Subject: Unpowered 90° roller curve for our carton lines

Hello,

We run light gravity roller lines in warehouses, and at each corner staff lift cartons round by hand. We need an unpowered roller curve that turns the line through 90° in either direction, 300 a year. Cartons should follow the track and leave facing along it.

The goods are firm, flat-bottomed cartons and totes, from 280 mm long and up to 600 mm wide. Each must always rest on at least three rows of rollers. Any metre of track may hold 200 kg. A single carton weighs up to 35 kg, and at a joint its whole weight can land on one row. A 5 kg carton should start by itself on a 5% fall.

The curve joins our straight modules:
- inner rail radius 800 mm, 502 mm clear between rails
- rails 20 × 60 × 20 mm outside, flanges away from the rollers; roller tops 70 mm above the underside
- stands clamp the lower flanges at both ends and the middle
- M8 coupling bolts 10 mm from each end face, 12.5 mm up
- flat connector hooks, 3 mm thick, which drop beside the rails over a 10 mm round bar, 50 mm from the end face and 12.5 mm up

It should arrive assembled on a 2.1 × 0.9 m pallet and weigh at most 55 kg. The halls are dry but dusty, 0 to 40 °C, and nobody will grease anything. Site staff must be able to change one roller with hand tools, leaving the other rows in place.

The maker is a light steelwork shop. Its plating bath takes nothing over 1 m long, and it will only pay for small two-part moulds without slides.

Regards,
Conveyor projects

# The design

**1. What the loads ask**

Two cases size the bed. In the first, 200 kg lies on one metre: 1962 N, or 0.65 N/mm for each third of the width. In the second, a 35 kg carton tips onto one row, and at worst onto one roller: 343 N, or 172 N per bearing. The neighbouring modules fix the radii at 800 and 1302 mm, the rail section and the roller height.

**2. Steering the carton: radial rows, split in three**

Every axle points at the curve's centre, so each row pushes the carton along its own tangent. The outside of the track must also run faster than the inside. One full-width roller has a single surface speed and would slip by up to 23% at its ends. Tapered rollers cure that, but a cone of 50 mm at the inner end needs about 80 mm at the outer end. With its top at 70 mm it would hang below the rails. A slimmer cone fits, but needs a special tapered tube or sleeve.

I split each row into three free cylindrical rollers, 155 mm long, at mean radii of 883, 1051 and 1219 mm. The worst slip falls to 77.5/883 = 9%. Two lanes would leave about 13%. Four would reach about 7%, but take 96 rollers instead of 72.

**3. How many rows**

The rollers are 50 mm in diameter on axles 45 mm up, so their tops stand at 70 mm, 10 mm above the rails. A 600 mm carton can overhang freely.

I use 24 rows at 3.75°. Neighbouring tubes then clear each other by 3 mm at the inner rail; 25 rows would leave under 1 mm. At the outer tube ends the pitch is 85 mm, so three rows need 255 mm of carton. With 20 rows that would be 306 mm, too much for the 280 mm carton.

**4. Keeping a thin axle straight**

An 8 mm axle spanning 502 mm under 343 N would sag 5FL³/384EI = 13 mm. Two upright strips, 3 mm thick, therefore run between the lanes and cut the span to a third. With the whole carton on one roller, each bearing sits 14.7 mm from the middle of a strip: 172 × 14.7 / 50.3 mm³ = 50 MPa. Allowing for the strips' own give, I expect up to about 75 MPa, plus 50 MPa from the nuts' pull, still to be tested.

The strips stand 31.5 mm high. Across the longest gap between ties, 669 mm, the outer one sees 0.65 × 669² / 8 / 486 mm³ = 75 MPa at a hole.

**5. Axles that also tie the frame**

Sprung axles would drop in quickly, but would leave webs and strips unclamped. I make each axle a tie rod with a cap nut at each end. The nuts press web, sleeve, strip, sleeve, strip, sleeve and web together, steel on steel. At 4 N m they pull about 4/(0.2 × 0.008) = 2.5 kN, which puts 97 MPa in the 10 × 0.9 mm sleeves. No bearing or plastic carries this force.

Each sleeve is 165.33 mm long, against 164.4 mm over a roller and its hubs. That leaves 0.9 mm of end play.

**6. Ties squeezed between the rollers**

Three cross ties carry the strips and set the width low down. Wholly below the rollers, a 25 mm tie would sit at most 7.5 mm up, and its M12 screw head would foul the flange. I put the ties 16 mm up, each midway between two rows, where they clear the inner rollers by 1.8 mm.

With the gaps on both sides loaded, each strip presses on a tie with 1.25 × 0.65 × 669, about 545 N. At a lever of 167 mm, the 25 × 2.5 mm tube sees 545 × 167 / 906 mm³ = 100 MPa. The rails are 3 mm thick because the loaded ties bend the web locally.

**7. One bar for the hooks and the strip ends**

The connector's 10 mm bar must be there anyway, so a foot on each strip end rests on it. The bar is a tube with an M8 rod through it. It runs parallel to the end face and meets the curved webs 3.6° and 2.2° off square. Inside, mitres take up the angle; outside, cone washers in countersinks give the nuts a square seat.

**8. Rollers that need no grease**

Each roller runs on two shielded 6001 bearings in polyamide cups. A bushing carries each inner ring on the sleeve. Its shield dips a lip into a groove in the cup, leaving a 0.5 mm gap meant to keep dust out without rubbing.

**9. Making**

- Rails: galvanised DX51D channel, rolled to radius, then drilled. They are too long for the bath, so the zinc comes with the stock.
- Strips: laser-cut from galvanised DX51D sheet and rolled. Holes and feet are cut flat.
- Ties, sleeves and coupling bars: S235 precision tube, sawn and plated. Ties and sleeves are faced, because their lengths set the width.
- Axles and coupling rods: free-cutting bright bar, sawn, threaded and plated.
- Tie plugs and cone washers: turned from free-cutting bar and plated.
- Roller tubes: S235 tube, sawn, counterbored and plated; the ends are rolled in over the cups.
- Cups and bushings: PA6. At 43,200 of each a year moulds are justified, and both shapes release from two halves without slides, if the bushing's 0.2 mm bead springs free.
- Bought: 144 bearings, 52 M8 cap nuts, six M12 × 20 screws and six serrated washers.

**10. Assembly**

1. Press the cups into the tubes and roll the ends over. Add bearings, bushings and sleeve.
2. Press the plugs into the ties and screw the ties to the inner rail.
3. Fit the outer rail, its screws a turn short of tight.
4. Fit coupling bars, rods, cone washers and nuts loosely, then stand the strips in place.
5. Row by row, lower in three rollers, push the axle through from outside and fit its nuts, the outer one a turn short of tight.
6. Check width and end angle. Tighten the rows from the middle outward, then the bars and ties.

**11. Check against the brief**

- Turn in either direction, radius, clear width, rail section, roller height: met; 90° on free rollers, 800, 502, 20 × 60 × 20 and 70 mm.
- Stand clamps: not yet shown; the lower flanges are plain, but a clamp at the middle must sit beside the tie screw's head, and those at the ends clear of the coupling bolts and rod nuts. We must ask for the clamps' size; if they don't fit, the middle tie must move.
- M8 bolts: met; 9 mm holes in the required places.
- Connector hooks: bar size and place met. The 5.2 mm beside the web takes the 3 mm hook, but with slant and end play only about 1 mm stays clear of the turning tube. To be tested.
- Three rows under 280 mm: met on the curve, 255 mm needed at the worst place; for the joints, the straight modules' roller pitch is still needed.
- 600 mm wide goods: met; a centred carton passes each web by 49 mm, its outer corners by more, 10 mm above the rails.
- 200 kg on a metre: to be tested. The sums give 100 MPa in the S235 ties and 75 MPa in the strips, but assume an even spread and leave out the rails' twist and the web's local bending round the ties. These must be worked out before release.
- 35 kg on one row: to be tested. The strip ends are the softest place. I expect about 1.3 mm of sag with 35 kg on an end row's middle roller. The coupling bar's stress there has yet to be calculated.
- 5 kg starting on 5%, and cartons leaving straight: to be tested. The 9% slip remains; its drag and the bearings' must together stay under the 2.5 N that the fall gives.
- Pallet: met, 1870 × 770 mm assembled, on 2100 × 900 mm.
- Mass: met, under 55 kg; 44 kg nominal, and about 45 kg when the pieces are added up (rollers 24.4, axles with sleeves and nuts 7.9, frame 13).
- 0 to 40 °C: to be tested. I expect the cups to keep about 0.1 mm of press at 0 °C, and the rolled lip holds them as well.
- No greasing in dust: to be tested over time.
- Changing one roller: to be tested. The outer rail's nuts and screws must first be slackened half a turn, and its stand clamps and coupling bolts may have to be eased as well.
- Plating bath: met; the longest plated piece is 528 mm, under 1 m.
- Moulds: to be tested; two halves, no slides; a trial must show that the bead strips cleanly, or it must be made lower.

Two tight places remain. With every tolerance against it, a tie may clear the inner rollers by only about 0.4 mm. The domes of the coupling-rod nuts stand about 0.5 mm past the flange edges, so the rods need lower nuts.

design.py (build123d, millimetres) builds the pieces and their assembly, and ends with product, the parts list, where each made piece names the folder of its shop programs. Its other words: bodies: what moves as one, the first standing still; joins: how the copies of a body hold; joints: a tree, each at 0 in the pose drawn; order: each copy with the way it comes from, and how far; show: about six seconds of the product at work; set: formed after fitting; carries: the load of its use; yearly: how many are made in a year; spec: the ratings, loads, sizes and flows of such a product; drives: what moves each axis; tools: tool points with their payload; tolerances: datums, sizes and fits that matter, by piece.

FILE: design.py
"""90 degree gravity roller curve: 24 radial rows of three free rollers between two rolled channels."""

from math import asin, cos, degrees, radians, sin, sqrt, tan

from build123d import *


# Curve: its centre is the origin, its middle lies on +Y, and angles count from +X
TURN = 90
MID_ANGLE = 90
START_ANGLE = MID_ANGLE - TURN / 2
END_ANGLE = MID_ANGLE + TURN / 2
INNER_R = 800
CLEAR_WIDTH = 502  # installation length of the rollers of a 500 track
OUTER_R = INNER_R + CLEAR_WIDTH
ROWS = 24
ROW_PITCH = TURN / ROWS
ROW_ANGLES = [START_ANGLE + (row + 0.5) * ROW_PITCH for row in range(ROWS)]
LANES = ("inner", "middle", "outer")

# Fits
PRESS = 0.08  # on the diameter, in polyamide or before knurling
LEAD_IN = 0.5
EDGE_BREAK = 0.1  # on the rims of faced tubes

# Rails; their wall is sized for the bending of the web round the ties
RAIL_H = 60
RAIL_FLANGE = 20
RAIL_T = 3
AXLE_Z = 45
AXLE_HOLE_D = 8.2
TIE_HOLE_D = 12.2  # close on the M12 screw, so that it centres the tie between two rollers
CONE_SEAT_D = 12  # a countersink of 90 degrees, in line with the coupling rod
COUPLER_HOLE_D = 9  # ISO 273 medium, M8: takes the coupler to the next module
COUPLER_HOLE_SETBACK = 10
COUPLER_Z = 12.5

# Strips that carry the axles between the lanes; they stand on the ties and, with a foot at each end, on the coupling bars
STRIP_T = 3
STRIP_CORNER_R = 12
STRIP_SETBACK = 1
STRIP_HOLE_D = 8.4
FOOT_W = 16
FOOT_CORNER_R = 3
LANE_W = (CLEAR_WIDTH - (len(LANES) - 1) * STRIP_T) / len(LANES)
LANE_PITCH = LANE_W + STRIP_T
LANE_RADII = [INNER_R + LANE_W / 2 + lane * LANE_PITCH for lane in range(len(LANES))]
INNER_STRIP_R, OUTER_STRIP_R = (radius + LANE_PITCH / 2 for radius in LANE_RADII[:-1])

# Cross ties
TIE_D = 25
TIE_WALL = 2.5
TIE_BORE = TIE_D - 2 * TIE_WALL
TIE_Z = 16  # 1.8 clear of the inner rollers, with room for a socket above the flange
TIE_TOP = TIE_Z + TIE_D / 2
TIE_END_ROWS = 3
TIE_ANGLES = [START_ANGLE + TIE_END_ROWS * ROW_PITCH, MID_ANGLE, END_ANGLE - TIE_END_ROWS * ROW_PITCH]
PLUG_COLLAR = 3
PLUG_SHANK_L = 19
PLUG_SHANK_D = TIE_BORE + PRESS  # the knurl, drawn plain, stands about 0.4 larger
PLUG_CHAMFER = 1
PLUG_THREAD_D = 12  # ISO 261 M12, tapped through
PLUG_THREAD_PITCH = 1.75
TIE_TUBE_L = CLEAR_WIDTH - 2 * PLUG_COLLAR

# Axles: tie rods whose cap nuts clamp both webs against the sleeves and strips of a row
THREAD_D = 8  # ISO 261 M8
THREAD_PITCH = 1.25
THREAD_L = 11  # longer than a cap nut is deep, so that no nut reaches the run-out
THREAD_CHAMFER = 0.8
AXLE_D = THREAD_D
AXLE_END_L = 8  # beyond the web
AXLE_L = CLEAR_WIDTH + 2 * (RAIL_T + AXLE_END_L)

# Spacer sleeves, one through each roller: with the strips they carry the nuts' force from web to web, past the bearings
SPACER_D = 10  # drawn precision tube to EN 10305-2
SPACER_WALL = 0.9
SPACER_BORE = SPACER_D - 2 * SPACER_WALL
SPACER_L = LANE_W

# Coupling bars, parallel to the end faces: lengths of the sleeves' tube, mitred to the slant of the webs and clamped between them by a rod
# They carry the strips' ends; the next module's flat hooks, to 3 thick, drop over them between web and roller end
BAR_SETBACK = 50
BAR_TOP = COUPLER_Z + SPACER_D / 2
BAR_L = sqrt(OUTER_R**2 - BAR_SETBACK**2) - sqrt(INNER_R**2 - BAR_SETBACK**2)
BAR_ROD_L = 528  # an axle lengthened for the washers

# Cone washer: lies in the countersink, and gives the coupling rod's nut a square seat on the slanted web
CONE_BORE = 8.4
CONE_TIP_D = 9
CONE_D = 13
CONE_RIM_H = 1
CONE_H = CONE_RIM_H + (CONE_D - CONE_TIP_D) / 2
CONE_RISE = CONE_RIM_H + (CONE_D - CONE_SEAT_D) / 2

# Roller tube: each end is bored out to a shoulder for the cup, and the thinned wall is rolled over it
ROLLER_D = 50
ROLLER_WALL = 1.5
ROLLER_BORE = ROLLER_D - 2 * ROLLER_WALL
ROLLER_L = 155  # a row is 492 over its tubes, which leaves 5 beside each web
LIP_T = 1  # it thickens freely, to about 1.2 at its edge, and is drawn even
COUNTERBORE_D = ROLLER_D - 2 * LIP_T
COUNTERBORE_CHAMFER = 0.3  # leads the cup in
SWAGE_R = 4
SWAGE_MOUTH_D = 41

# Ball bearing 6001-2Z to ISO 15, lightly greased for life
BEARING_BORE = 12
BEARING_D = 28
BEARING_W = 8
BEARING_INNER_RING_D = 17.1
BEARING_RING_GAP = 0.1
BEARING_CHAMFER = 0.3
BEARING_DEPTH = 4  # from the tube's end to the bearing's face
BEARING_BACK = -BEARING_DEPTH - BEARING_W
BEARING_MID = BEARING_BACK + BEARING_W / 2

# Mouldings, sized and fitted after conditioning in moist air
WALL = 2
RIB_T = 1  # at its free edge
ROOT_CHAMFER = 0.5
SHOULDER_CHAMFER = 0.2
DRAFT = 1
BORE_DRAFT = 0.5
SHUT_OFF_DRAFT = 3

# Crush ribs in the cup, which flatten on the outer ring and so take up the scatter of moulding
CRUSH_RELIEF = 0.2  # between the ring and the wall behind the ribs
CRUSH_CREST_W = 0.8  # at the foot
CRUSH_DEPTH = 0.6  # of the rib's section, which runs into the wall
CRUSH_FLANK_ANGLE = 45
CRUSH_LEAD_L = 2

# Bushing, whose conical shield covers the bearing and dips into the cup with a lip
BUSH_BORE = SPACER_D + 0.4  # closes by 0.1 to 0.25 in the inner ring and still slides on the sleeve
BUSH_SPIGOT_D = BEARING_BORE + PRESS  # without draft: takes the 6001's inner ring
BUSH_BEAD_D = BEARING_BORE + 0.5  # springs out behind the inner ring, and holds when the press has crept
BUSH_BEAD_Z = BEARING_BACK - 0.4
BUSH_LEAD_L = 2
BUSH_TIP = BUSH_BEAD_Z - BUSH_LEAD_L
BUSH_TIP_D = BEARING_BORE - 0.3
BUSH_TIP_LAND = 0.5
BUSH_WAIST = BUSH_TIP + LEAD_IN
BUSH_HUB_D = 14
BUSH_HUB_H = 4.7  # leaves a roller about 1 of end play in its lane
SHIELD_D = 36
SHIELD_T = 1.5
SHIELD_RIM_H = 0.5
SHIELD_CROWN_H = 1.2  # lets a hook pass between shield and web
SHIELD_LIP_DEPTH = 4
LABYRINTH_GAP = 0.5

# Snap hooks in the cup, which keep the bearing on its floor
HOOKS = 3
HOOK_ANGLES = [hook * 360 / HOOKS for hook in range(HOOKS)]
HOOK_W = 4
HOOK_SLOT = 1.5
HOOK_L = 10.2
HOOK_ROOT_R = 0.5
HOOK_BARB = 0.8
HOOK_LAND = 0.5
HOOK_PLAY = 0.3
WINDOW_W = 6
WINDOW_R = 15
WINDOW_CORNER_R = 0.8

# Bearing cup: a ribbed skirt in the tube and a sleeve round the bearing, on one floor
CUP_NOSE_D = SWAGE_MOUTH_D - 1  # flush with the tube's lip and clear of its edge
CUP_BACK = BEARING_BACK - WALL  # lands on the counterbore's shoulder
CUP_PRESS = 0.2  # the least; 0.57 at the tight limits, and 0.11 is left of it at 0 C
CUP_D = COUNTERBORE_D + CUP_PRESS  # without draft
CUP_SKIRT_T = 1.5
CUP_LEAD_L = 2
CUP_LEAD_D = COUNTERBORE_D - 0.1
CUP_CELL_DEPTH = 10.5
CUP_FINS = 12  # behind the skirt, midway between the spokes, so that the wall can give
CUP_FIN_PITCH = 360 / CUP_FINS
CUP_FIN_ANGLES = [(fin + 0.5) * CUP_FIN_PITCH for fin in range(CUP_FINS)]
CUP_RIB_ANGLES = [rib * CUP_FIN_PITCH for rib in range(CUP_FINS) if rib * CUP_FIN_PITCH not in HOOK_ANGLES]
CUP_SEAT_D = BEARING_D - PRESS  # over the crush ribs: takes the 6001's outer ring
CUP_SLEEVE_D = BEARING_D + 2 * WALL
CUP_SLEEVE_TOP = SHIELD_RIM_H - SHIELD_T - LABYRINTH_GAP
CUP_FLOOR_BORE = 25  # the floor bears on the outer ring only
CUP_SPOKE_H = 6
CUP_POCKET_STEP = 0.1  # from the groove's walls to those of the pockets between the spokes

# Tie screw ISO 4017 M12 x 20, its lock washer, and cap nut DIN 1587 M8
SCREW_L = 20
SCREW_AF = 18
SCREW_HEAD_H = 7.5
SCREW_TIP_CHAMFER = 0.6
WASHER_BORE = 13
WASHER_D = 18
WASHER_T = 1
NUT_AF = 13
NUT_HEX_H = 6.4
NUT_H = 16
NUT_DOME_D = 12.3
NUT_THREAD_L = 9.6
HEX_CHAMFER_ANGLE = 30

# Tolerances: mouldings and moulds are drawn at the loose limit of each press fit; the steel is cut to mid-band at the first trial
CUP_BAND = 0.32
SEAT_BAND = 0.22
SPIGOT_BAND = 0.14
TUBE_BAND = 0.2  # each way, precision tube to EN 10305-3
COUNTERBORE_BAND = 0.05
SPACER_BAND = 0.05  # each way on the length: three sleeves stray less than the nuts shorten them
TIE_BAND = 0.1  # each way on the length, so that the ties agree with the rows

# Ratings
RATED_KG = 200  # spread between stands 1 m apart
RATED_SPAN = 1000
GOODS_L = 400
GOODS_SPEED = 300


def outward(angle):
    """The level direction away from the curve's centre."""
    return Vector(cos(radians(angle)), sin(radians(angle)), 0)


def radial(angle, radius, z, aside=0):
    """A place on a radial line, or aside of it toward greater angles: its Z points outward and its Y up."""
    along = outward(angle + 90)
    return Plane(outward(angle) * radius + along * aside + Vector(0, 0, z), x_dir=along, z_dir=outward(angle)).location


def cross_section(angle):
    """The upright plane through the Z axis: its X is the radius and its Y the height."""
    return Plane((0, 0, 0), x_dir=outward(angle), z_dir=outward(angle - 90))


def slant(radius):
    """From the end face to where a web or strip of that radius meets the coupling bar; it lies so far off square to the bar."""
    return degrees(asin(BAR_SETBACK / radius))


def taper(depth, draft=DRAFT):
    """How far a moulded wall leans over its depth."""
    return depth * tan(radians(draft))


ENDS = ((START_ANGLE, 1), (END_ANGLE, -1))  # each end face, and the way from it into the bed
FLIP = Rot(0, 180, 0)


def near_ends(radius, setback):
    """The two places on that radius that lie so far from an end face; their Z is parallel to it."""
    return [radial(angle, sqrt(radius**2 - setback**2), COUPLER_Z, way * setback) for angle, way in ENDS]


def rail_holes(radius):
    """Place and diameter of every plain hole in a web, on its face of that radius."""
    holes = [(radial(angle, radius, AXLE_Z), AXLE_HOLE_D) for angle in ROW_ANGLES]
    holes += [(radial(angle, radius, TIE_Z), TIE_HOLE_D) for angle in TIE_ANGLES]
    return holes + [(place, COUPLER_HOLE_D) for place in near_ends(radius, COUPLER_HOLE_SETBACK)]


def cone_seats(radius, side):
    """Where the coupling rods leave a web, facing away from the rollers."""
    return [place * (Pos() if side > 0 else FLIP) for place in near_ends(radius + side * RAIL_T, BAR_SETBACK)]


def rail(radius, side):
    """A rolled channel with its back on that radius; its flanges point outward (1) or inward (-1)."""
    with BuildPart() as channel:
        with BuildSketch(cross_section(START_ANGLE)):
            with Locations((radius + side * RAIL_FLANGE / 2, RAIL_H / 2)):
                Rectangle(RAIL_FLANGE, RAIL_H)
                with Locations((side * RAIL_T, 0)):
                    Rectangle(RAIL_FLANGE, RAIL_H - 2 * RAIL_T, mode=Mode.SUBTRACT)
        revolve(axis=Axis.Z, revolution_arc=TURN)
        holes = rail_holes(radius)
        for diameter in sorted({size for _, size in holes}):
            with Locations(*[place for place, size in holes if size == diameter]):
                Cylinder(diameter / 2, 4 * RAIL_T, mode=Mode.SUBTRACT)
        with Locations(*[seat * Pos(0, 0, CONE_RISE) for seat in cone_seats(radius, side)]):
            CounterSinkHole(AXLE_HOLE_D / 2, CONE_SEAT_D / 2 + CONE_RISE, 2 * RAIL_T, counter_sink_angle=90)
    return channel.part


def make_inner_rail():
    return rail(INNER_R, -1)


def make_outer_rail():
    return rail(OUTER_R, 1)


def strip(radius):
    """A flat strip rolled to that mean radius, level with the rails' tops, with two feet and a hole for each axle."""
    setback, foot_arc = degrees(STRIP_SETBACK / radius), degrees(FOOT_W / radius)
    standing = (Align.CENTER, Align.MIN)
    with BuildPart() as flat:
        with BuildSketch(cross_section(START_ANGLE + setback)):
            with Locations((radius, TIE_TOP)):
                Rectangle(STRIP_T, RAIL_H - TIE_TOP, align=standing)
        revolve(axis=Axis.Z, revolution_arc=TURN - 2 * setback)
        fillet(flat.edges().sort_by(SortBy.LENGTH)[:4], STRIP_CORNER_R)
        for end, way in ENDS:
            angle = end + way * slant(radius)
            with BuildSketch(cross_section(angle - foot_arc / 2)):
                with Locations((radius, BAR_TOP)):
                    Rectangle(STRIP_T, TIE_TOP - BAR_TOP, align=standing)
            revolve(axis=Axis.Z, revolution_arc=foot_arc)
            across = flat.edges().group_by(SortBy.LENGTH)[0]
            fillet(across.sort_by_distance(radial(angle, radius, BAR_TOP).position)[:4], FOOT_CORNER_R)
        with Locations(*[radial(angle, radius, AXLE_Z) for angle in ROW_ANGLES]):
            Cylinder(STRIP_HOLE_D / 2, 2 * STRIP_T, mode=Mode.SUBTRACT)
    return flat.part


def make_inner_strip():
    return strip(INNER_STRIP_R)


def make_outer_strip():
    return strip(OUTER_STRIP_R)


def faced_tube(outside, bore, length):
    with BuildPart() as tube:
        with BuildSketch():
            Circle(outside / 2)
            Circle(bore / 2, mode=Mode.SUBTRACT)
        extrude(amount=length)
        chamfer(tube.edges().filter_by(GeomType.CIRCLE), EDGE_BREAK)
    return tube.part


def make_tie_tube():
    return faced_tube(TIE_D, TIE_BORE, TIE_TUBE_L)


def make_tie_plug():
    """The threaded end of a tie; its collar bears on the web at z = 0."""
    with BuildPart() as plug:
        with BuildSketch():
            Circle(TIE_D / 2)
        extrude(amount=PLUG_COLLAR)
        with BuildSketch(Plane.XY.offset(PLUG_COLLAR)):
            Circle(PLUG_SHANK_D / 2)
        extrude(amount=PLUG_SHANK_L)
        rims = plug.edges().filter_by(GeomType.CIRCLE).sort_by(Axis.Z)
        chamfer([rims[0], rims[-1]], PLUG_CHAMFER)
        Hole(PLUG_THREAD_D / 2)
        chamfer(plug.edges().filter_by(GeomType.CIRCLE).group_by(SortBy.RADIUS)[0], LEAD_IN)
    return plug.part


def rod(length):
    """A bright rod with a thread at each end."""
    with BuildPart() as round_bar:
        with BuildSketch():
            Circle(AXLE_D / 2)
        extrude(amount=length)
        chamfer(round_bar.edges().filter_by(GeomType.CIRCLE), THREAD_CHAMFER)
    return round_bar.part


def make_axle():
    return rod(AXLE_L)


def make_coupling_rod():
    return rod(BAR_ROD_L)


def make_cone_washer():
    """The nut bears on it at z = 0."""
    bore_r, rim_r = CONE_BORE / 2, CONE_D / 2
    with BuildPart() as washer:
        with BuildSketch(Plane.XZ):
            Polygon((bore_r, 0), (bore_r, -CONE_H), (CONE_TIP_D / 2, -CONE_H), (rim_r, -CONE_RIM_H), (rim_r, 0), align=None)
        revolve(axis=Axis.Z)
    return washer.part


def make_spacer_sleeve():
    return faced_tube(SPACER_D, SPACER_BORE, SPACER_L)


def make_coupling_bar():
    """Its mitres lie on the inner web at z = 0 and on the outer web; X points into the bed."""
    with BuildPart() as bar:
        with Locations((0, 0, -SPACER_D)):
            add(ring(SPACER_D, SPACER_BORE, BAR_L + 2 * SPACER_D))
        split(bisect_by=Plane(Rot(0, slant(INNER_R), 0)), keep=Keep.TOP)
        split(bisect_by=Plane(Pos(0, 0, BAR_L) * Rot(0, slant(OUTER_R), 0)), keep=Keep.BOTTOM)
    return bar.part


def corners(sketch, *points):
    """The sketch's corners that lie nearest to those points."""
    return [sketch.vertices().sort_by_distance(point)[0] for point in points]


def make_roller_tube():
    """The tube about its middle, with both ends rolled over the shoulders of the cups."""
    mouth_r, under_lip = SWAGE_MOUTH_D / 2, ROLLER_L / 2 - LIP_T
    with BuildPart() as tube:
        with BuildSketch(Plane.XZ) as wall:
            RectangleRounded(ROLLER_D, ROLLER_L, SWAGE_R)
            RectangleRounded(COUNTERBORE_D, 2 * under_lip, SWAGE_R - LIP_T, mode=Mode.SUBTRACT)
            split(bisect_by=Plane.YZ.offset(mouth_r))
            chamfer(corners(wall, (mouth_r, under_lip), (mouth_r, -under_lip)), COUNTERBORE_CHAMFER)
            with Locations(((ROLLER_D - ROLLER_WALL) / 2, 0)):
                Rectangle(ROLLER_WALL, ROLLER_L + 2 * CUP_BACK)
        revolve(axis=Axis.Z)
    return tube.part


def crush_ribs():
    """The ribs of the cup's seat, standing on z = 0; a ramp at the free end leads the ring in."""
    crest_r = CUP_SEAT_D / 2
    root_r, length = crest_r + CRUSH_DEPTH, BEARING_W + CRUSH_LEAD_L
    apex_r = crest_r - CRUSH_CREST_W / 2 / tan(radians(CRUSH_FLANK_ANGLE))
    root_half_w = CRUSH_CREST_W / 2 + taper(CRUSH_DEPTH, CRUSH_FLANK_ANGLE)
    with BuildPart() as ribs:
        with BuildSketch():
            with Locations(*[Rot(0, 0, angle) for angle in CUP_RIB_ANGLES]):
                Polygon((apex_r, 0), (root_r, -root_half_w), (root_r, root_half_w), align=None)
        extrude(amount=length, taper=DRAFT)
        with BuildSketch(Plane.XZ):
            Polygon((crest_r - WALL, 0), (crest_r, 0), (crest_r, BEARING_W), (root_r, length), (crest_r - WALL, length), align=None)
        revolve(axis=Axis.Z, mode=Mode.SUBTRACT)
    return ribs.part


def hook_windows():
    """The openings through the cup's floor by which the mould reaches under the barbs."""
    with BuildPart() as windows:
        with BuildSketch(Plane.XY.offset(CUP_BACK)):
            with PolarLocations(WINDOW_R, HOOKS):
                RectangleRounded(WINDOW_W, WINDOW_W, WINDOW_CORNER_R, align=(Align.MAX, Align.CENTER))
        extrude(amount=WALL + BEARING_W + HOOK_PLAY, taper=SHUT_OFF_DRAFT)
    return windows.part


def pockets(inner_r, outer_r, rib_angles, depth):
    """The rooms between a ring of ribs, open at z = 0, with draft and broken corners."""
    with BuildPart() as rooms:
        with BuildSketch() as outline:
            Circle(outer_r)
            Circle(inner_r, mode=Mode.SUBTRACT)
            with Locations(*[Rot(0, 0, angle) for angle in rib_angles]):
                Rectangle(2 * outer_r, RIB_T, align=(Align.MIN, Align.CENTER), mode=Mode.SUBTRACT)
            chamfer([corner for flank in outline.edges().filter_by(GeomType.LINE) for corner in flank.vertices()], ROOT_CHAMFER)
        extrude(amount=depth, taper=DRAFT)
        chamfer(rooms.edges().group_by(Axis.Z)[-1], ROOT_CHAMFER)
    return rooms.part


def make_bearing_cup():
    """Carries the outer ring, clamped between the tube's shoulder and its rolled lip; the tube ends at z = 0 and lies below."""
    shoulder, floor = -LIP_T, BEARING_BACK
    groove = floor + CUP_SPOKE_H
    nose_r, mouth_r = CUP_NOSE_D / 2, SHIELD_D / 2 + LABYRINTH_GAP
    bore_r, sleeve_r = BEARING_D / 2 + CRUSH_RELIEF, CUP_SLEEVE_D / 2
    groove_inner_r, groove_outer_r = sleeve_r + taper(CUP_SLEEVE_TOP - groove), mouth_r - taper(-groove)
    barb_r, barb_z = BEARING_D / 2 - HOOK_BARB, HOOK_PLAY - BEARING_DEPTH
    with BuildPart() as cup:
        # Rounded shoulder, skirt, lead-in, floor, sleeve, groove and nose
        with BuildSketch(Plane.XZ) as profile:
            with BuildLine():
                Polyline(
                    (CUP_D / 2, shoulder),
                    (CUP_D / 2, CUP_BACK + CUP_LEAD_L),
                    (CUP_LEAD_D / 2, CUP_BACK),
                    (CUP_FLOOR_BORE / 2 - taper(WALL), CUP_BACK),
                    (CUP_FLOOR_BORE / 2, floor),
                    (bore_r, floor),
                    (bore_r + taper(CUP_SLEEVE_TOP - floor), CUP_SLEEVE_TOP),
                    (sleeve_r, CUP_SLEEVE_TOP),
                    (groove_inner_r, groove),
                    (groove_outer_r, groove),
                    (mouth_r, 0),
                    (nose_r - ROOT_CHAMFER, 0),
                    (nose_r, shoulder),
                    close=True,
                )
            make_face()
            chamfer(corners(profile, (groove_inner_r, groove), (groove_outer_r, groove)), ROOT_CHAMFER)
            chamfer(corners(profile, (bore_r, floor)), SHOULDER_CHAMFER)
            fillet(corners(profile, (CUP_D / 2, shoulder)), SWAGE_R - LIP_T)
        revolve(axis=Axis.Z)
        # Cells from the back leave the skirt standing on fins
        between_fins = pockets(mouth_r + WALL - taper(CUP_CELL_DEPTH), CUP_D / 2 - CUP_SKIRT_T, CUP_FIN_ANGLES, CUP_CELL_DEPTH)
        add(Pos(0, 0, CUP_BACK) * between_fins, mode=Mode.SUBTRACT)
        # Crush ribs in the sleeve; pockets in the groove leave a spoke behind each
        add(Pos(0, 0, floor) * crush_ribs())
        between_spokes = pockets(groove_inner_r + CUP_POCKET_STEP, groove_outer_r - CUP_POCKET_STEP, CUP_RIB_ANGLES, CUP_SPOKE_H + ROOT_CHAMFER)
        add(Pos(0, 0, groove + ROOT_CHAMFER) * Rot(180, 0, 0) * between_spokes, mode=Mode.SUBTRACT)
        # Hooks: two round-ended slots, a barb, and a window under it
        with BuildSketch(*[radial(angle, CUP_FLOOR_BORE / 2, CUP_SLEEVE_TOP - HOOK_L / 2) for angle in HOOK_ANGLES]) as slots:
            with GridLocations(HOOK_W + HOOK_SLOT, 0, 2, 1):
                Trapezoid(HOOK_SLOT, HOOK_L, 90 - DRAFT, rotation=180)
            fillet(slots.vertices().group_by(Axis.Y)[0], HOOK_ROOT_R)
        extrude(amount=(sleeve_r + mouth_r - CUP_FLOOR_BORE - ROOT_CHAMFER) / 2, mode=Mode.SUBTRACT)
        with BuildSketch(*[cross_section(angle) for angle in HOOK_ANGLES]):
            Polygon((barb_r, barb_z), (bore_r + LEAD_IN, barb_z), (bore_r + LEAD_IN, CUP_SLEEVE_TOP), (barb_r, barb_z + HOOK_LAND), align=None)
        extrude(amount=HOOK_W / 2, both=True)
        add(hook_windows(), mode=Mode.SUBTRACT)
    return cup.part


def make_bushing():
    """Carries the inner ring on the spacer sleeve and spaces the roller from the web; the tube ends at z = 0."""
    crown, shoulder, mouth = SHIELD_CROWN_H, -BEARING_DEPTH, BUSH_HUB_H - LEAD_IN
    bore_r, spigot_r, hub_r = BUSH_BORE / 2, BUSH_SPIGOT_D / 2, BUSH_HUB_D / 2
    shield_r, lip_r = SHIELD_D / 2, CUP_SLEEVE_D / 2 + LABYRINTH_GAP
    lip_l = SHIELD_RIM_H + SHIELD_LIP_DEPTH
    with BuildPart() as bushing:
        with BuildSketch(Plane.XZ) as profile:
            with BuildLine():
                Polyline(
                    (bore_r + LEAD_IN, BUSH_HUB_H),
                    (hub_r - taper(BUSH_HUB_H - crown), BUSH_HUB_H),
                    (hub_r, crown + ROOT_CHAMFER),
                    (hub_r + ROOT_CHAMFER, crown),
                    (shield_r, SHIELD_RIM_H),
                    (shield_r - taper(lip_l), -SHIELD_LIP_DEPTH),
                    (lip_r + taper(lip_l - SHIELD_T), -SHIELD_LIP_DEPTH),
                    (lip_r, SHIELD_RIM_H - SHIELD_T),
                    (hub_r + taper(crown - SHIELD_T - shoulder), crown - SHIELD_T),
                    (hub_r, shoulder),
                    (spigot_r, shoulder),
                    (spigot_r, BEARING_BACK),
                    (BUSH_BEAD_D / 2, BUSH_BEAD_Z),
                    (BUSH_TIP_D / 2, BUSH_TIP),
                    (BUSH_TIP_D / 2 - BUSH_TIP_LAND, BUSH_TIP),
                    (bore_r, BUSH_WAIST),
                    (bore_r + taper(mouth - BUSH_WAIST, BORE_DRAFT), mouth),
                    close=True,
                )
            make_face()
            chamfer(corners(profile, (lip_r, SHIELD_RIM_H - SHIELD_T), (hub_r, crown - SHIELD_T)), ROOT_CHAMFER)
            chamfer(corners(profile, (spigot_r, shoulder)), SHOULDER_CHAMFER)
        revolve(axis=Axis.Z)
    return bushing.part


def ring(outside, bore, width):
    with BuildPart() as plain:
        with BuildSketch():
            Circle(outside / 2)
            Circle(bore / 2, mode=Mode.SUBTRACT)
        extrude(amount=width)
    return plain.part


def make_bearing_inner_ring():
    with BuildPart() as inner:
        add(ring(BEARING_INNER_RING_D, BEARING_BORE, BEARING_W))
        chamfer(inner.edges().filter_by(GeomType.CIRCLE).group_by(SortBy.RADIUS)[0], BEARING_CHAMFER)
    return inner.part


def make_bearing_outer_ring():
    with BuildPart() as outer:
        add(ring(BEARING_D, BEARING_INNER_RING_D + 2 * BEARING_RING_GAP, BEARING_W))
        chamfer(outer.edges().filter_by(GeomType.CIRCLE).group_by(SortBy.RADIUS)[-1], BEARING_CHAMFER)
    return outer.part


def make_lock_washer():
    return ring(WASHER_D, WASHER_BORE, WASHER_T)


def hexagon(across_flats, height):
    """A hexagon standing on z = 0, its corners chamfered at both faces."""
    flat_r = across_flats / 2
    with BuildPart() as head:
        with BuildSketch():
            RegularPolygon(flat_r, 6, major_radius=False)
        extrude(amount=height)
        with BuildSketch(Plane.XZ):
            Polygon((0, 0), (flat_r, 0), (flat_r + height / 2 / tan(radians(HEX_CHAMFER_ANGLE)), height / 2), (flat_r, height), (0, height), align=None)
        revolve(axis=Axis.Z, mode=Mode.INTERSECT)
    return head.part


def make_tie_screw():
    with BuildPart() as screw:
        with BuildSketch():
            Circle(PLUG_THREAD_D / 2)
        extrude(amount=-SCREW_L)
        chamfer(screw.edges().sort_by(Axis.Z)[0], SCREW_TIP_CHAMFER)
        add(hexagon(SCREW_AF, SCREW_HEAD_H))
    return screw.part


def make_cap_nut():
    dome_r = NUT_DOME_D / 2
    with BuildPart() as nut:
        add(hexagon(NUT_AF, NUT_HEX_H))
        with BuildSketch(Plane.XZ):
            with BuildLine():
                Polyline((0, NUT_H), (0, NUT_HEX_H), (dome_r, NUT_HEX_H), (dome_r, NUT_H - dome_r))
                RadiusArc((0, NUT_H), (dome_r, NUT_H - dome_r), dome_r)
            make_face()
        revolve(axis=Axis.Z)
        with BuildSketch():
            Circle(THREAD_D / 2)
        extrude(amount=NUT_THREAD_L, mode=Mode.SUBTRACT)
    return nut.part


def on_webs(angle, z, standoff=0):
    """The two seats inside the channels on a radial line, inner rail first, each facing away from the rollers."""
    return [radial(angle, INNER_R - RAIL_T - standoff, z) * FLIP, radial(angle, OUTER_R + RAIL_T + standoff, z)]


# Places of the copies: row by row from the right-hand end, and in each row from the inner rail outward
ROLLER_PLACES = [radial(angle, radius, AXLE_Z) for angle in ROW_ANGLES for radius in LANE_RADII]
ROLLER_END_PLACES = [place * end * Pos(0, 0, ROLLER_L / 2) for place in ROLLER_PLACES for end in (FLIP, Pos())]
BEARING_PLACES = [place * Pos(0, 0, BEARING_BACK) for place in ROLLER_END_PLACES]
PLUG_PLACES = [place for angle in TIE_ANGLES for place in (radial(angle, INNER_R, TIE_Z), radial(angle, OUTER_R, TIE_Z) * FLIP)]
BAR_PLACES = [place * Rot(0, 0, turn) for place, turn in zip(near_ends(INNER_R, BAR_SETBACK), (0, 180))]
BAR_WASHER_PLACES = [seat * Pos(0, 0, CONE_RISE) for seats in zip(cone_seats(INNER_R, -1), cone_seats(OUTER_R, 1)) for seat in seats]
BAR_NUT_PLACES = BAR_WASHER_PLACES
AXLE_NUT_PLACES = [place for angle in ROW_ANGLES for place in on_webs(angle, AXLE_Z)]

# Each roller's number, name, row and lane
ROLLERS = [(row * len(LANES) + lane + 1, f"{name} roller {row + 1}", row, lane) for row in range(ROWS) for lane, name in enumerate(LANES)]
UP = (0, 0, 1)


def pair(number):
    """The numbers of the inner and the outer copy on a roller, tie or axle."""
    return 2 * number - 1, 2 * number


def both_ends(number, angle):
    """Each of those two numbers with the side that its copy comes from."""
    return list(zip(pair(number), (-outward(angle), outward(angle))))


def put(copies, side, travel):
    return {"put": copies, "from": list(side), "travel": travel}


def roller_group(number, name, angle):
    """The cups are pressed home, then the tube's ends are rolled over them; bearings, bushings and, on a pointed mandrel, the sleeve follow."""
    steps = [{"put": [f"Roller tube-{number}"]}]
    for pieces in (["Bearing cup"], ["Bearing outer ring", "Bearing inner ring"], ["Bushing"]):
        steps += [put([f"{piece}-{end}" for piece in pieces], side, -2 * CUP_BACK) for end, side in both_ends(number, angle)]
    return {"group": name, "steps": [*steps, put([f"Spacer sleeve-{number}"], outward(angle), LANE_PITCH)]}


def assembly_order():
    """The outer tie screws and nuts stay a turn short of tight until the last row is in."""
    order = [{"put": ["Inner rail-1"]}]
    outer_screws = []
    for tie, angle in enumerate(TIE_ANGLES, 1):
        plugs = [put([f"Tie plug-{end}"], side, 2 * PLUG_SHANK_L) for end, side in both_ends(tie, angle)]
        inner, outer = ([put([f"{piece}-{end}"], side, 2 * SCREW_L) for piece in ("Lock washer", "Tie screw")] for end, side in both_ends(tie, angle))
        order += [{"group": f"tie {tie}", "steps": [{"put": [f"Tie tube-{tie}"]}, *plugs]}, put([f"@tie {tie}"], outward(angle), RAIL_H), *inner]
        outer_screws += outer
    order += [put(["Outer rail-1"], outward(MID_ANGLE), RAIL_H), *outer_screws]
    for bar, (angle, _) in enumerate(ENDS, 1):
        order += [put([f"Coupling bar-{bar}"], UP, RAIL_H), put([f"Coupling rod-{bar}"], outward(angle), BAR_ROD_L)]
        order += [put([f"Cone washer-{end}"], side, RAIL_FLANGE) for end, side in both_ends(bar, angle)]
        order += [put([f"Cap nut-{end}"], side, RAIL_FLANGE) for end, side in both_ends(ROWS + bar, angle)]
    order.append(put(["Inner strip-1", "Outer strip-1"], UP, RAIL_H))
    for row, angle in enumerate(ROW_ANGLES):
        for number, name, *_ in ROLLERS[row * len(LANES):(row + 1) * len(LANES)]:
            order += [roller_group(number, name, angle), put([f"@{name}"], UP, RAIL_H)]
        order.append(put([f"Axle-{row + 1}"], outward(angle), AXLE_L))
        order += [put([f"Cap nut-{end}"], side, RAIL_FLANGE) for end, side in both_ends(row + 1, angle)]
    return order


def passing_goods():
    """A carton runs through: the rows under it turn, each lane at the speed of its own radius."""
    track_r = LANE_RADII[1]
    covered = round(degrees(GOODS_L / track_r) / ROW_PITCH)
    sweep = covered * ROW_PITCH
    return [
        {
            "move": {name: -round(sweep * LANE_RADII[lane] / (ROLLER_D / 2)) for _, name, row, lane in ROLLERS if first <= row < first + covered},
            "seconds": round(radians(sweep) * track_r / GOODS_SPEED, 1),
            "steady": True,
        }
        for first in range(0, ROWS, covered)
    ]


if __name__ == "__main__":
    tie_tube, tie_plug, tie_screw, lock_washer = make_tie_tube(), make_tie_plug(), make_tie_screw(), make_lock_washer()
    coupling_bar, coupling_rod, cone_washer = make_coupling_bar(), make_coupling_rod(), make_cone_washer()
    axle, cap_nut, spacer_sleeve = make_axle(), make_cap_nut(), make_spacer_sleeve()
    roller_tube, bearing_cup, bushing = make_roller_tube(), make_bearing_cup(), make_bushing()
    outer_ring, inner_ring = make_bearing_outer_ring(), make_bearing_inner_ring()
    assembly = Compound(children=[
        Location() * make_inner_rail(),  # Inner rail-1
        Location() * make_outer_rail(),  # Outer rail-1
        Location() * make_inner_strip(),  # Inner strip-1
        Location() * make_outer_strip(),  # Outer strip-1
        *[radial(angle, INNER_R + PLUG_COLLAR, TIE_Z) * tie_tube for angle in TIE_ANGLES],  # Tie tube
        *[place * tie_plug for place in PLUG_PLACES],  # Tie plug
        *[place * lock_washer for angle in TIE_ANGLES for place in on_webs(angle, TIE_Z)],  # Lock washer
        *[place * tie_screw for angle in TIE_ANGLES for place in on_webs(angle, TIE_Z, WASHER_T)],  # Tie screw
        *[place * coupling_bar for place in BAR_PLACES],  # Coupling bar
        *[place * Pos(0, 0, (BAR_L - BAR_ROD_L) / 2) * coupling_rod for place in BAR_PLACES],  # Coupling rod
        *[place * cone_washer for place in BAR_WASHER_PLACES],  # Cone washer
        *[radial(angle, INNER_R - RAIL_T - AXLE_END_L, AXLE_Z) * axle for angle in ROW_ANGLES],  # Axle
        *[place * cap_nut for place in AXLE_NUT_PLACES + BAR_NUT_PLACES],  # Cap nut
        *[place * Pos(0, 0, -SPACER_L / 2) * spacer_sleeve for place in ROLLER_PLACES],  # Spacer sleeve
        *[place * roller_tube for place in ROLLER_PLACES],  # Roller tube
        *[place * bearing_cup for place in ROLLER_END_PLACES],  # Bearing cup
        *[place * outer_ring for place in BEARING_PLACES],  # Bearing outer ring
        *[place * inner_ring for place in BEARING_PLACES],  # Bearing inner ring
        *[place * bushing for place in ROLLER_END_PLACES],  # Bushing
    ])

AXLE_THREADS, BAR_ROD_THREADS = (
    [{"male": True, "d": THREAD_D, "pitch": THREAD_PITCH, "from": [0, 0, root], "to": [0, 0, tip]} for root, tip in ((THREAD_L, 0), (length - THREAD_L, length))]
    for length in (AXLE_L, BAR_ROD_L)
)
PLUG_THREADS = [{"male": False, "d": PLUG_THREAD_D, "pitch": PLUG_THREAD_PITCH, "from": [0, 0, 0], "to": [0, 0, PLUG_COLLAR + PLUG_SHANK_L]}]
CUP_FLOOR_SPOT = [-(CUP_FLOOR_BORE + BEARING_D) / 4, 0, BEARING_BACK]
CUP_SKIRT_SPOT = [CUP_D / 2, 0, BEARING_MID]
COUNTERBORE_SPOTS = [[COUNTERBORE_D / 2, 0, side * (ROLLER_L / 2 + BEARING_MID)] for side in (-1, 1)]
TUBE_BORE_SPOT = [ROLLER_BORE / 2, 0, 0]
SPACER_FACE_R = (SPACER_D - SPACER_WALL) / 2
TIE_FACE_R = (TIE_D - TIE_WALL) / 2
MID_ROLLER = ROWS // 2 * len(LANES) + 2
LOADED_TUBES = [f"Roller tube-{number}" for number, _, row, _ in ROLLERS if radians(abs(ROW_ANGLES[row] - MID_ANGLE)) * LANE_RADII[1] < RATED_SPAN / 2]

product = {
    "name": "90 degree curved gravity roller conveyor",
    "yearly": 300,
    "pieces": {
        "Inner rail": {"folder": "inner_rail", "material": "galvanised steel DX51D", "finish": "zinc steel"},
        "Outer rail": {"folder": "outer_rail", "material": "galvanised steel DX51D", "finish": "zinc steel"},
        "Inner strip": {"folder": "inner_strip", "material": "galvanised steel DX51D", "finish": "zinc steel"},
        "Outer strip": {"folder": "outer_strip", "material": "galvanised steel DX51D", "finish": "zinc steel"},
        "Tie tube": {"folder": "tie_tube", "material": "mild steel S235", "finish": "zinc steel"},
        "Tie plug": {"folder": "tie_plug", "material": "free-cutting steel 11SMnPb30", "finish": "zinc steel", "threads": PLUG_THREADS},
        "Coupling bar": {"folder": "coupling_bar", "material": "mild steel S235", "finish": "zinc steel"},
        "Coupling rod": {"folder": "coupling_rod", "material": "free-cutting steel 11SMnPb30", "finish": "zinc steel", "threads": BAR_ROD_THREADS},
        "Cone washer": {"folder": "cone_washer", "material": "free-cutting steel 11SMnPb30", "finish": "zinc steel"},
        "Spacer sleeve": {"folder": "spacer_sleeve", "material": "mild steel S235", "finish": "zinc steel"},
        "Axle": {"folder": "axle", "material": "free-cutting steel 11SMnPb30", "finish": "zinc steel", "threads": AXLE_THREADS},
        "Roller tube": {"folder": "roller_tube", "material": "mild steel S235", "finish": "zinc steel", "set": True},
        "Bearing cup": {"folder": "bearing_cup", "material": "PA6", "finish": "light grey plastic"},
        "Bushing": {"folder": "bushing", "material": "PA6", "finish": "light grey plastic"},
        "Bearing outer ring": {"bought": "BEARING 6001"},
        "Bearing inner ring": {"bought": "BEARING 6001"},
        "Tie screw": {"bought": "ISO4017 M12x20", "finish": "zinc steel"},  # tightened to 35 N m
        "Lock washer": {"bought": "serrated safety washer M12, 13 x 18 x 1", "material": "spring steel", "finish": "zinc steel", "grams": 1},
        "Cap nut": {"bought": "DIN1587 M8", "finish": "zinc steel"},  # tightened to 4 N m, which clamps with 2.5 kN
    },
    "bodies": {
        "frame": ["Inner rail-1", "Outer rail-1"],
        **{name: [f"Roller tube-{number}", *[f"{piece}-{end}" for piece in ("Bearing cup", "Bearing outer ring") for end in pair(number)]] for number, name, *_ in ROLLERS},
    },
    "joins": [
        *[[f"Tie plug-{end}", f"Tie tube-{tie}", "press"] for tie in range(1, len(TIE_ANGLES) + 1) for end in pair(tie)],
        *[[f"Cap nut-{end}", f"Axle-{row}", "glue"] for row in range(1, ROWS + 1) for end in pair(row)],
        *[[f"Cap nut-{end}", f"Coupling rod-{bar}", "glue"] for bar in (1, 2) for end in pair(ROWS + bar)],
        # Each cup is pressed onto the counterbore's shoulder, and the rolled lip clamps it there
        *[[f"Roller tube-{number}", f"Bearing cup-{end}", "crimp"] for number, *_ in ROLLERS for end in pair(number)],
        # Each ring is both pressed and snapped: between ribs and behind hooks, or on the spigot and behind its bead
        *[[f"Bearing outer ring-{end}", f"Bearing cup-{end}", "snap"] for number, *_ in ROLLERS for end in pair(number)],
        *[[f"Bushing-{end}", f"Bearing inner ring-{end}", "press"] for number, *_ in ROLLERS for end in pair(number)],
    ],
    "joints": [
        {"name": name, "type": "hinge", "on": "frame", "moves": name, "at": list(ROLLER_PLACES[number - 1].position), "axis": list(outward(ROW_ANGLES[row]))}
        for number, name, row, _ in ROLLERS
    ],
    "drives": [],  # the goods turn the rollers, by gravity or by hand
    "tools": [{"on": f"Roller tube-{MID_ROLLER}", "at": list(ROLLER_PLACES[MID_ROLLER - 1].position + Vector(0, 0, ROLLER_D / 2)), "payload_kg": RATED_KG}],
    # It lies on the floor as shipped; in use its lower flanges are clamped to stands at both ends and the middle
    "carries": [{"on": LOADED_TUBES, "newtons": round(RATED_KG * 9.81)}],
    "order": assembly_order(),
    "show": passing_goods(),
    "tolerances": {
        "Bearing cup": {
            "datums": [CUP_FLOOR_SPOT, CUP_SKIRT_SPOT],
            "features": [{"at": CUP_SKIRT_SPOT, "size": [0, CUP_BAND]}, {"at": [0, 0, BEARING_MID], "d": CUP_SEAT_D, "size": [-SEAT_BAND, 0]}],
        },
        "Bushing": {
            "datums": [[(BEARING_BORE + BUSH_HUB_D) / 4, 0, -BEARING_DEPTH]],
            "features": [{"at": [0, 0, BEARING_MID], "d": BUSH_SPIGOT_D, "size": [0, SPIGOT_BAND]}],
        },
        "Roller tube": {
            "datums": [[ROLLER_D / 2, 0, 0]],
            "features": [{"at": TUBE_BORE_SPOT, "size": [-TUBE_BAND, TUBE_BAND]}, *[{"at": spot, "size": [-COUNTERBORE_BAND, 0]} for spot in COUNTERBORE_SPOTS]],
        },
        "Spacer sleeve": {"datums": [[SPACER_FACE_R, 0, 0]], "features": [{"at": [SPACER_FACE_R, 0, SPACER_L], "place": SPACER_BAND}]},
        "Tie tube": {"datums": [[TIE_FACE_R, 0, 0]], "features": [{"at": [TIE_FACE_R, 0, TIE_TUBE_L], "place": TIE_BAND}]},
    },
    "spec": {
        "size": [1870, 770, 70],
        "grams": 44000,  # net, without stands and connectors
        "celsius": [0, 40],
        "mates": [
            *[[copy, face] for copy in ("Inner rail-1", "Outer rail-1") for face in ("module end, channel 20 x 60 x 20", "stand seat, flange 20")],
            *[[f"Coupling bar-{bar}", f"connector bar {SPACER_D}"] for bar in (1, 2)],
        ],
    },
}
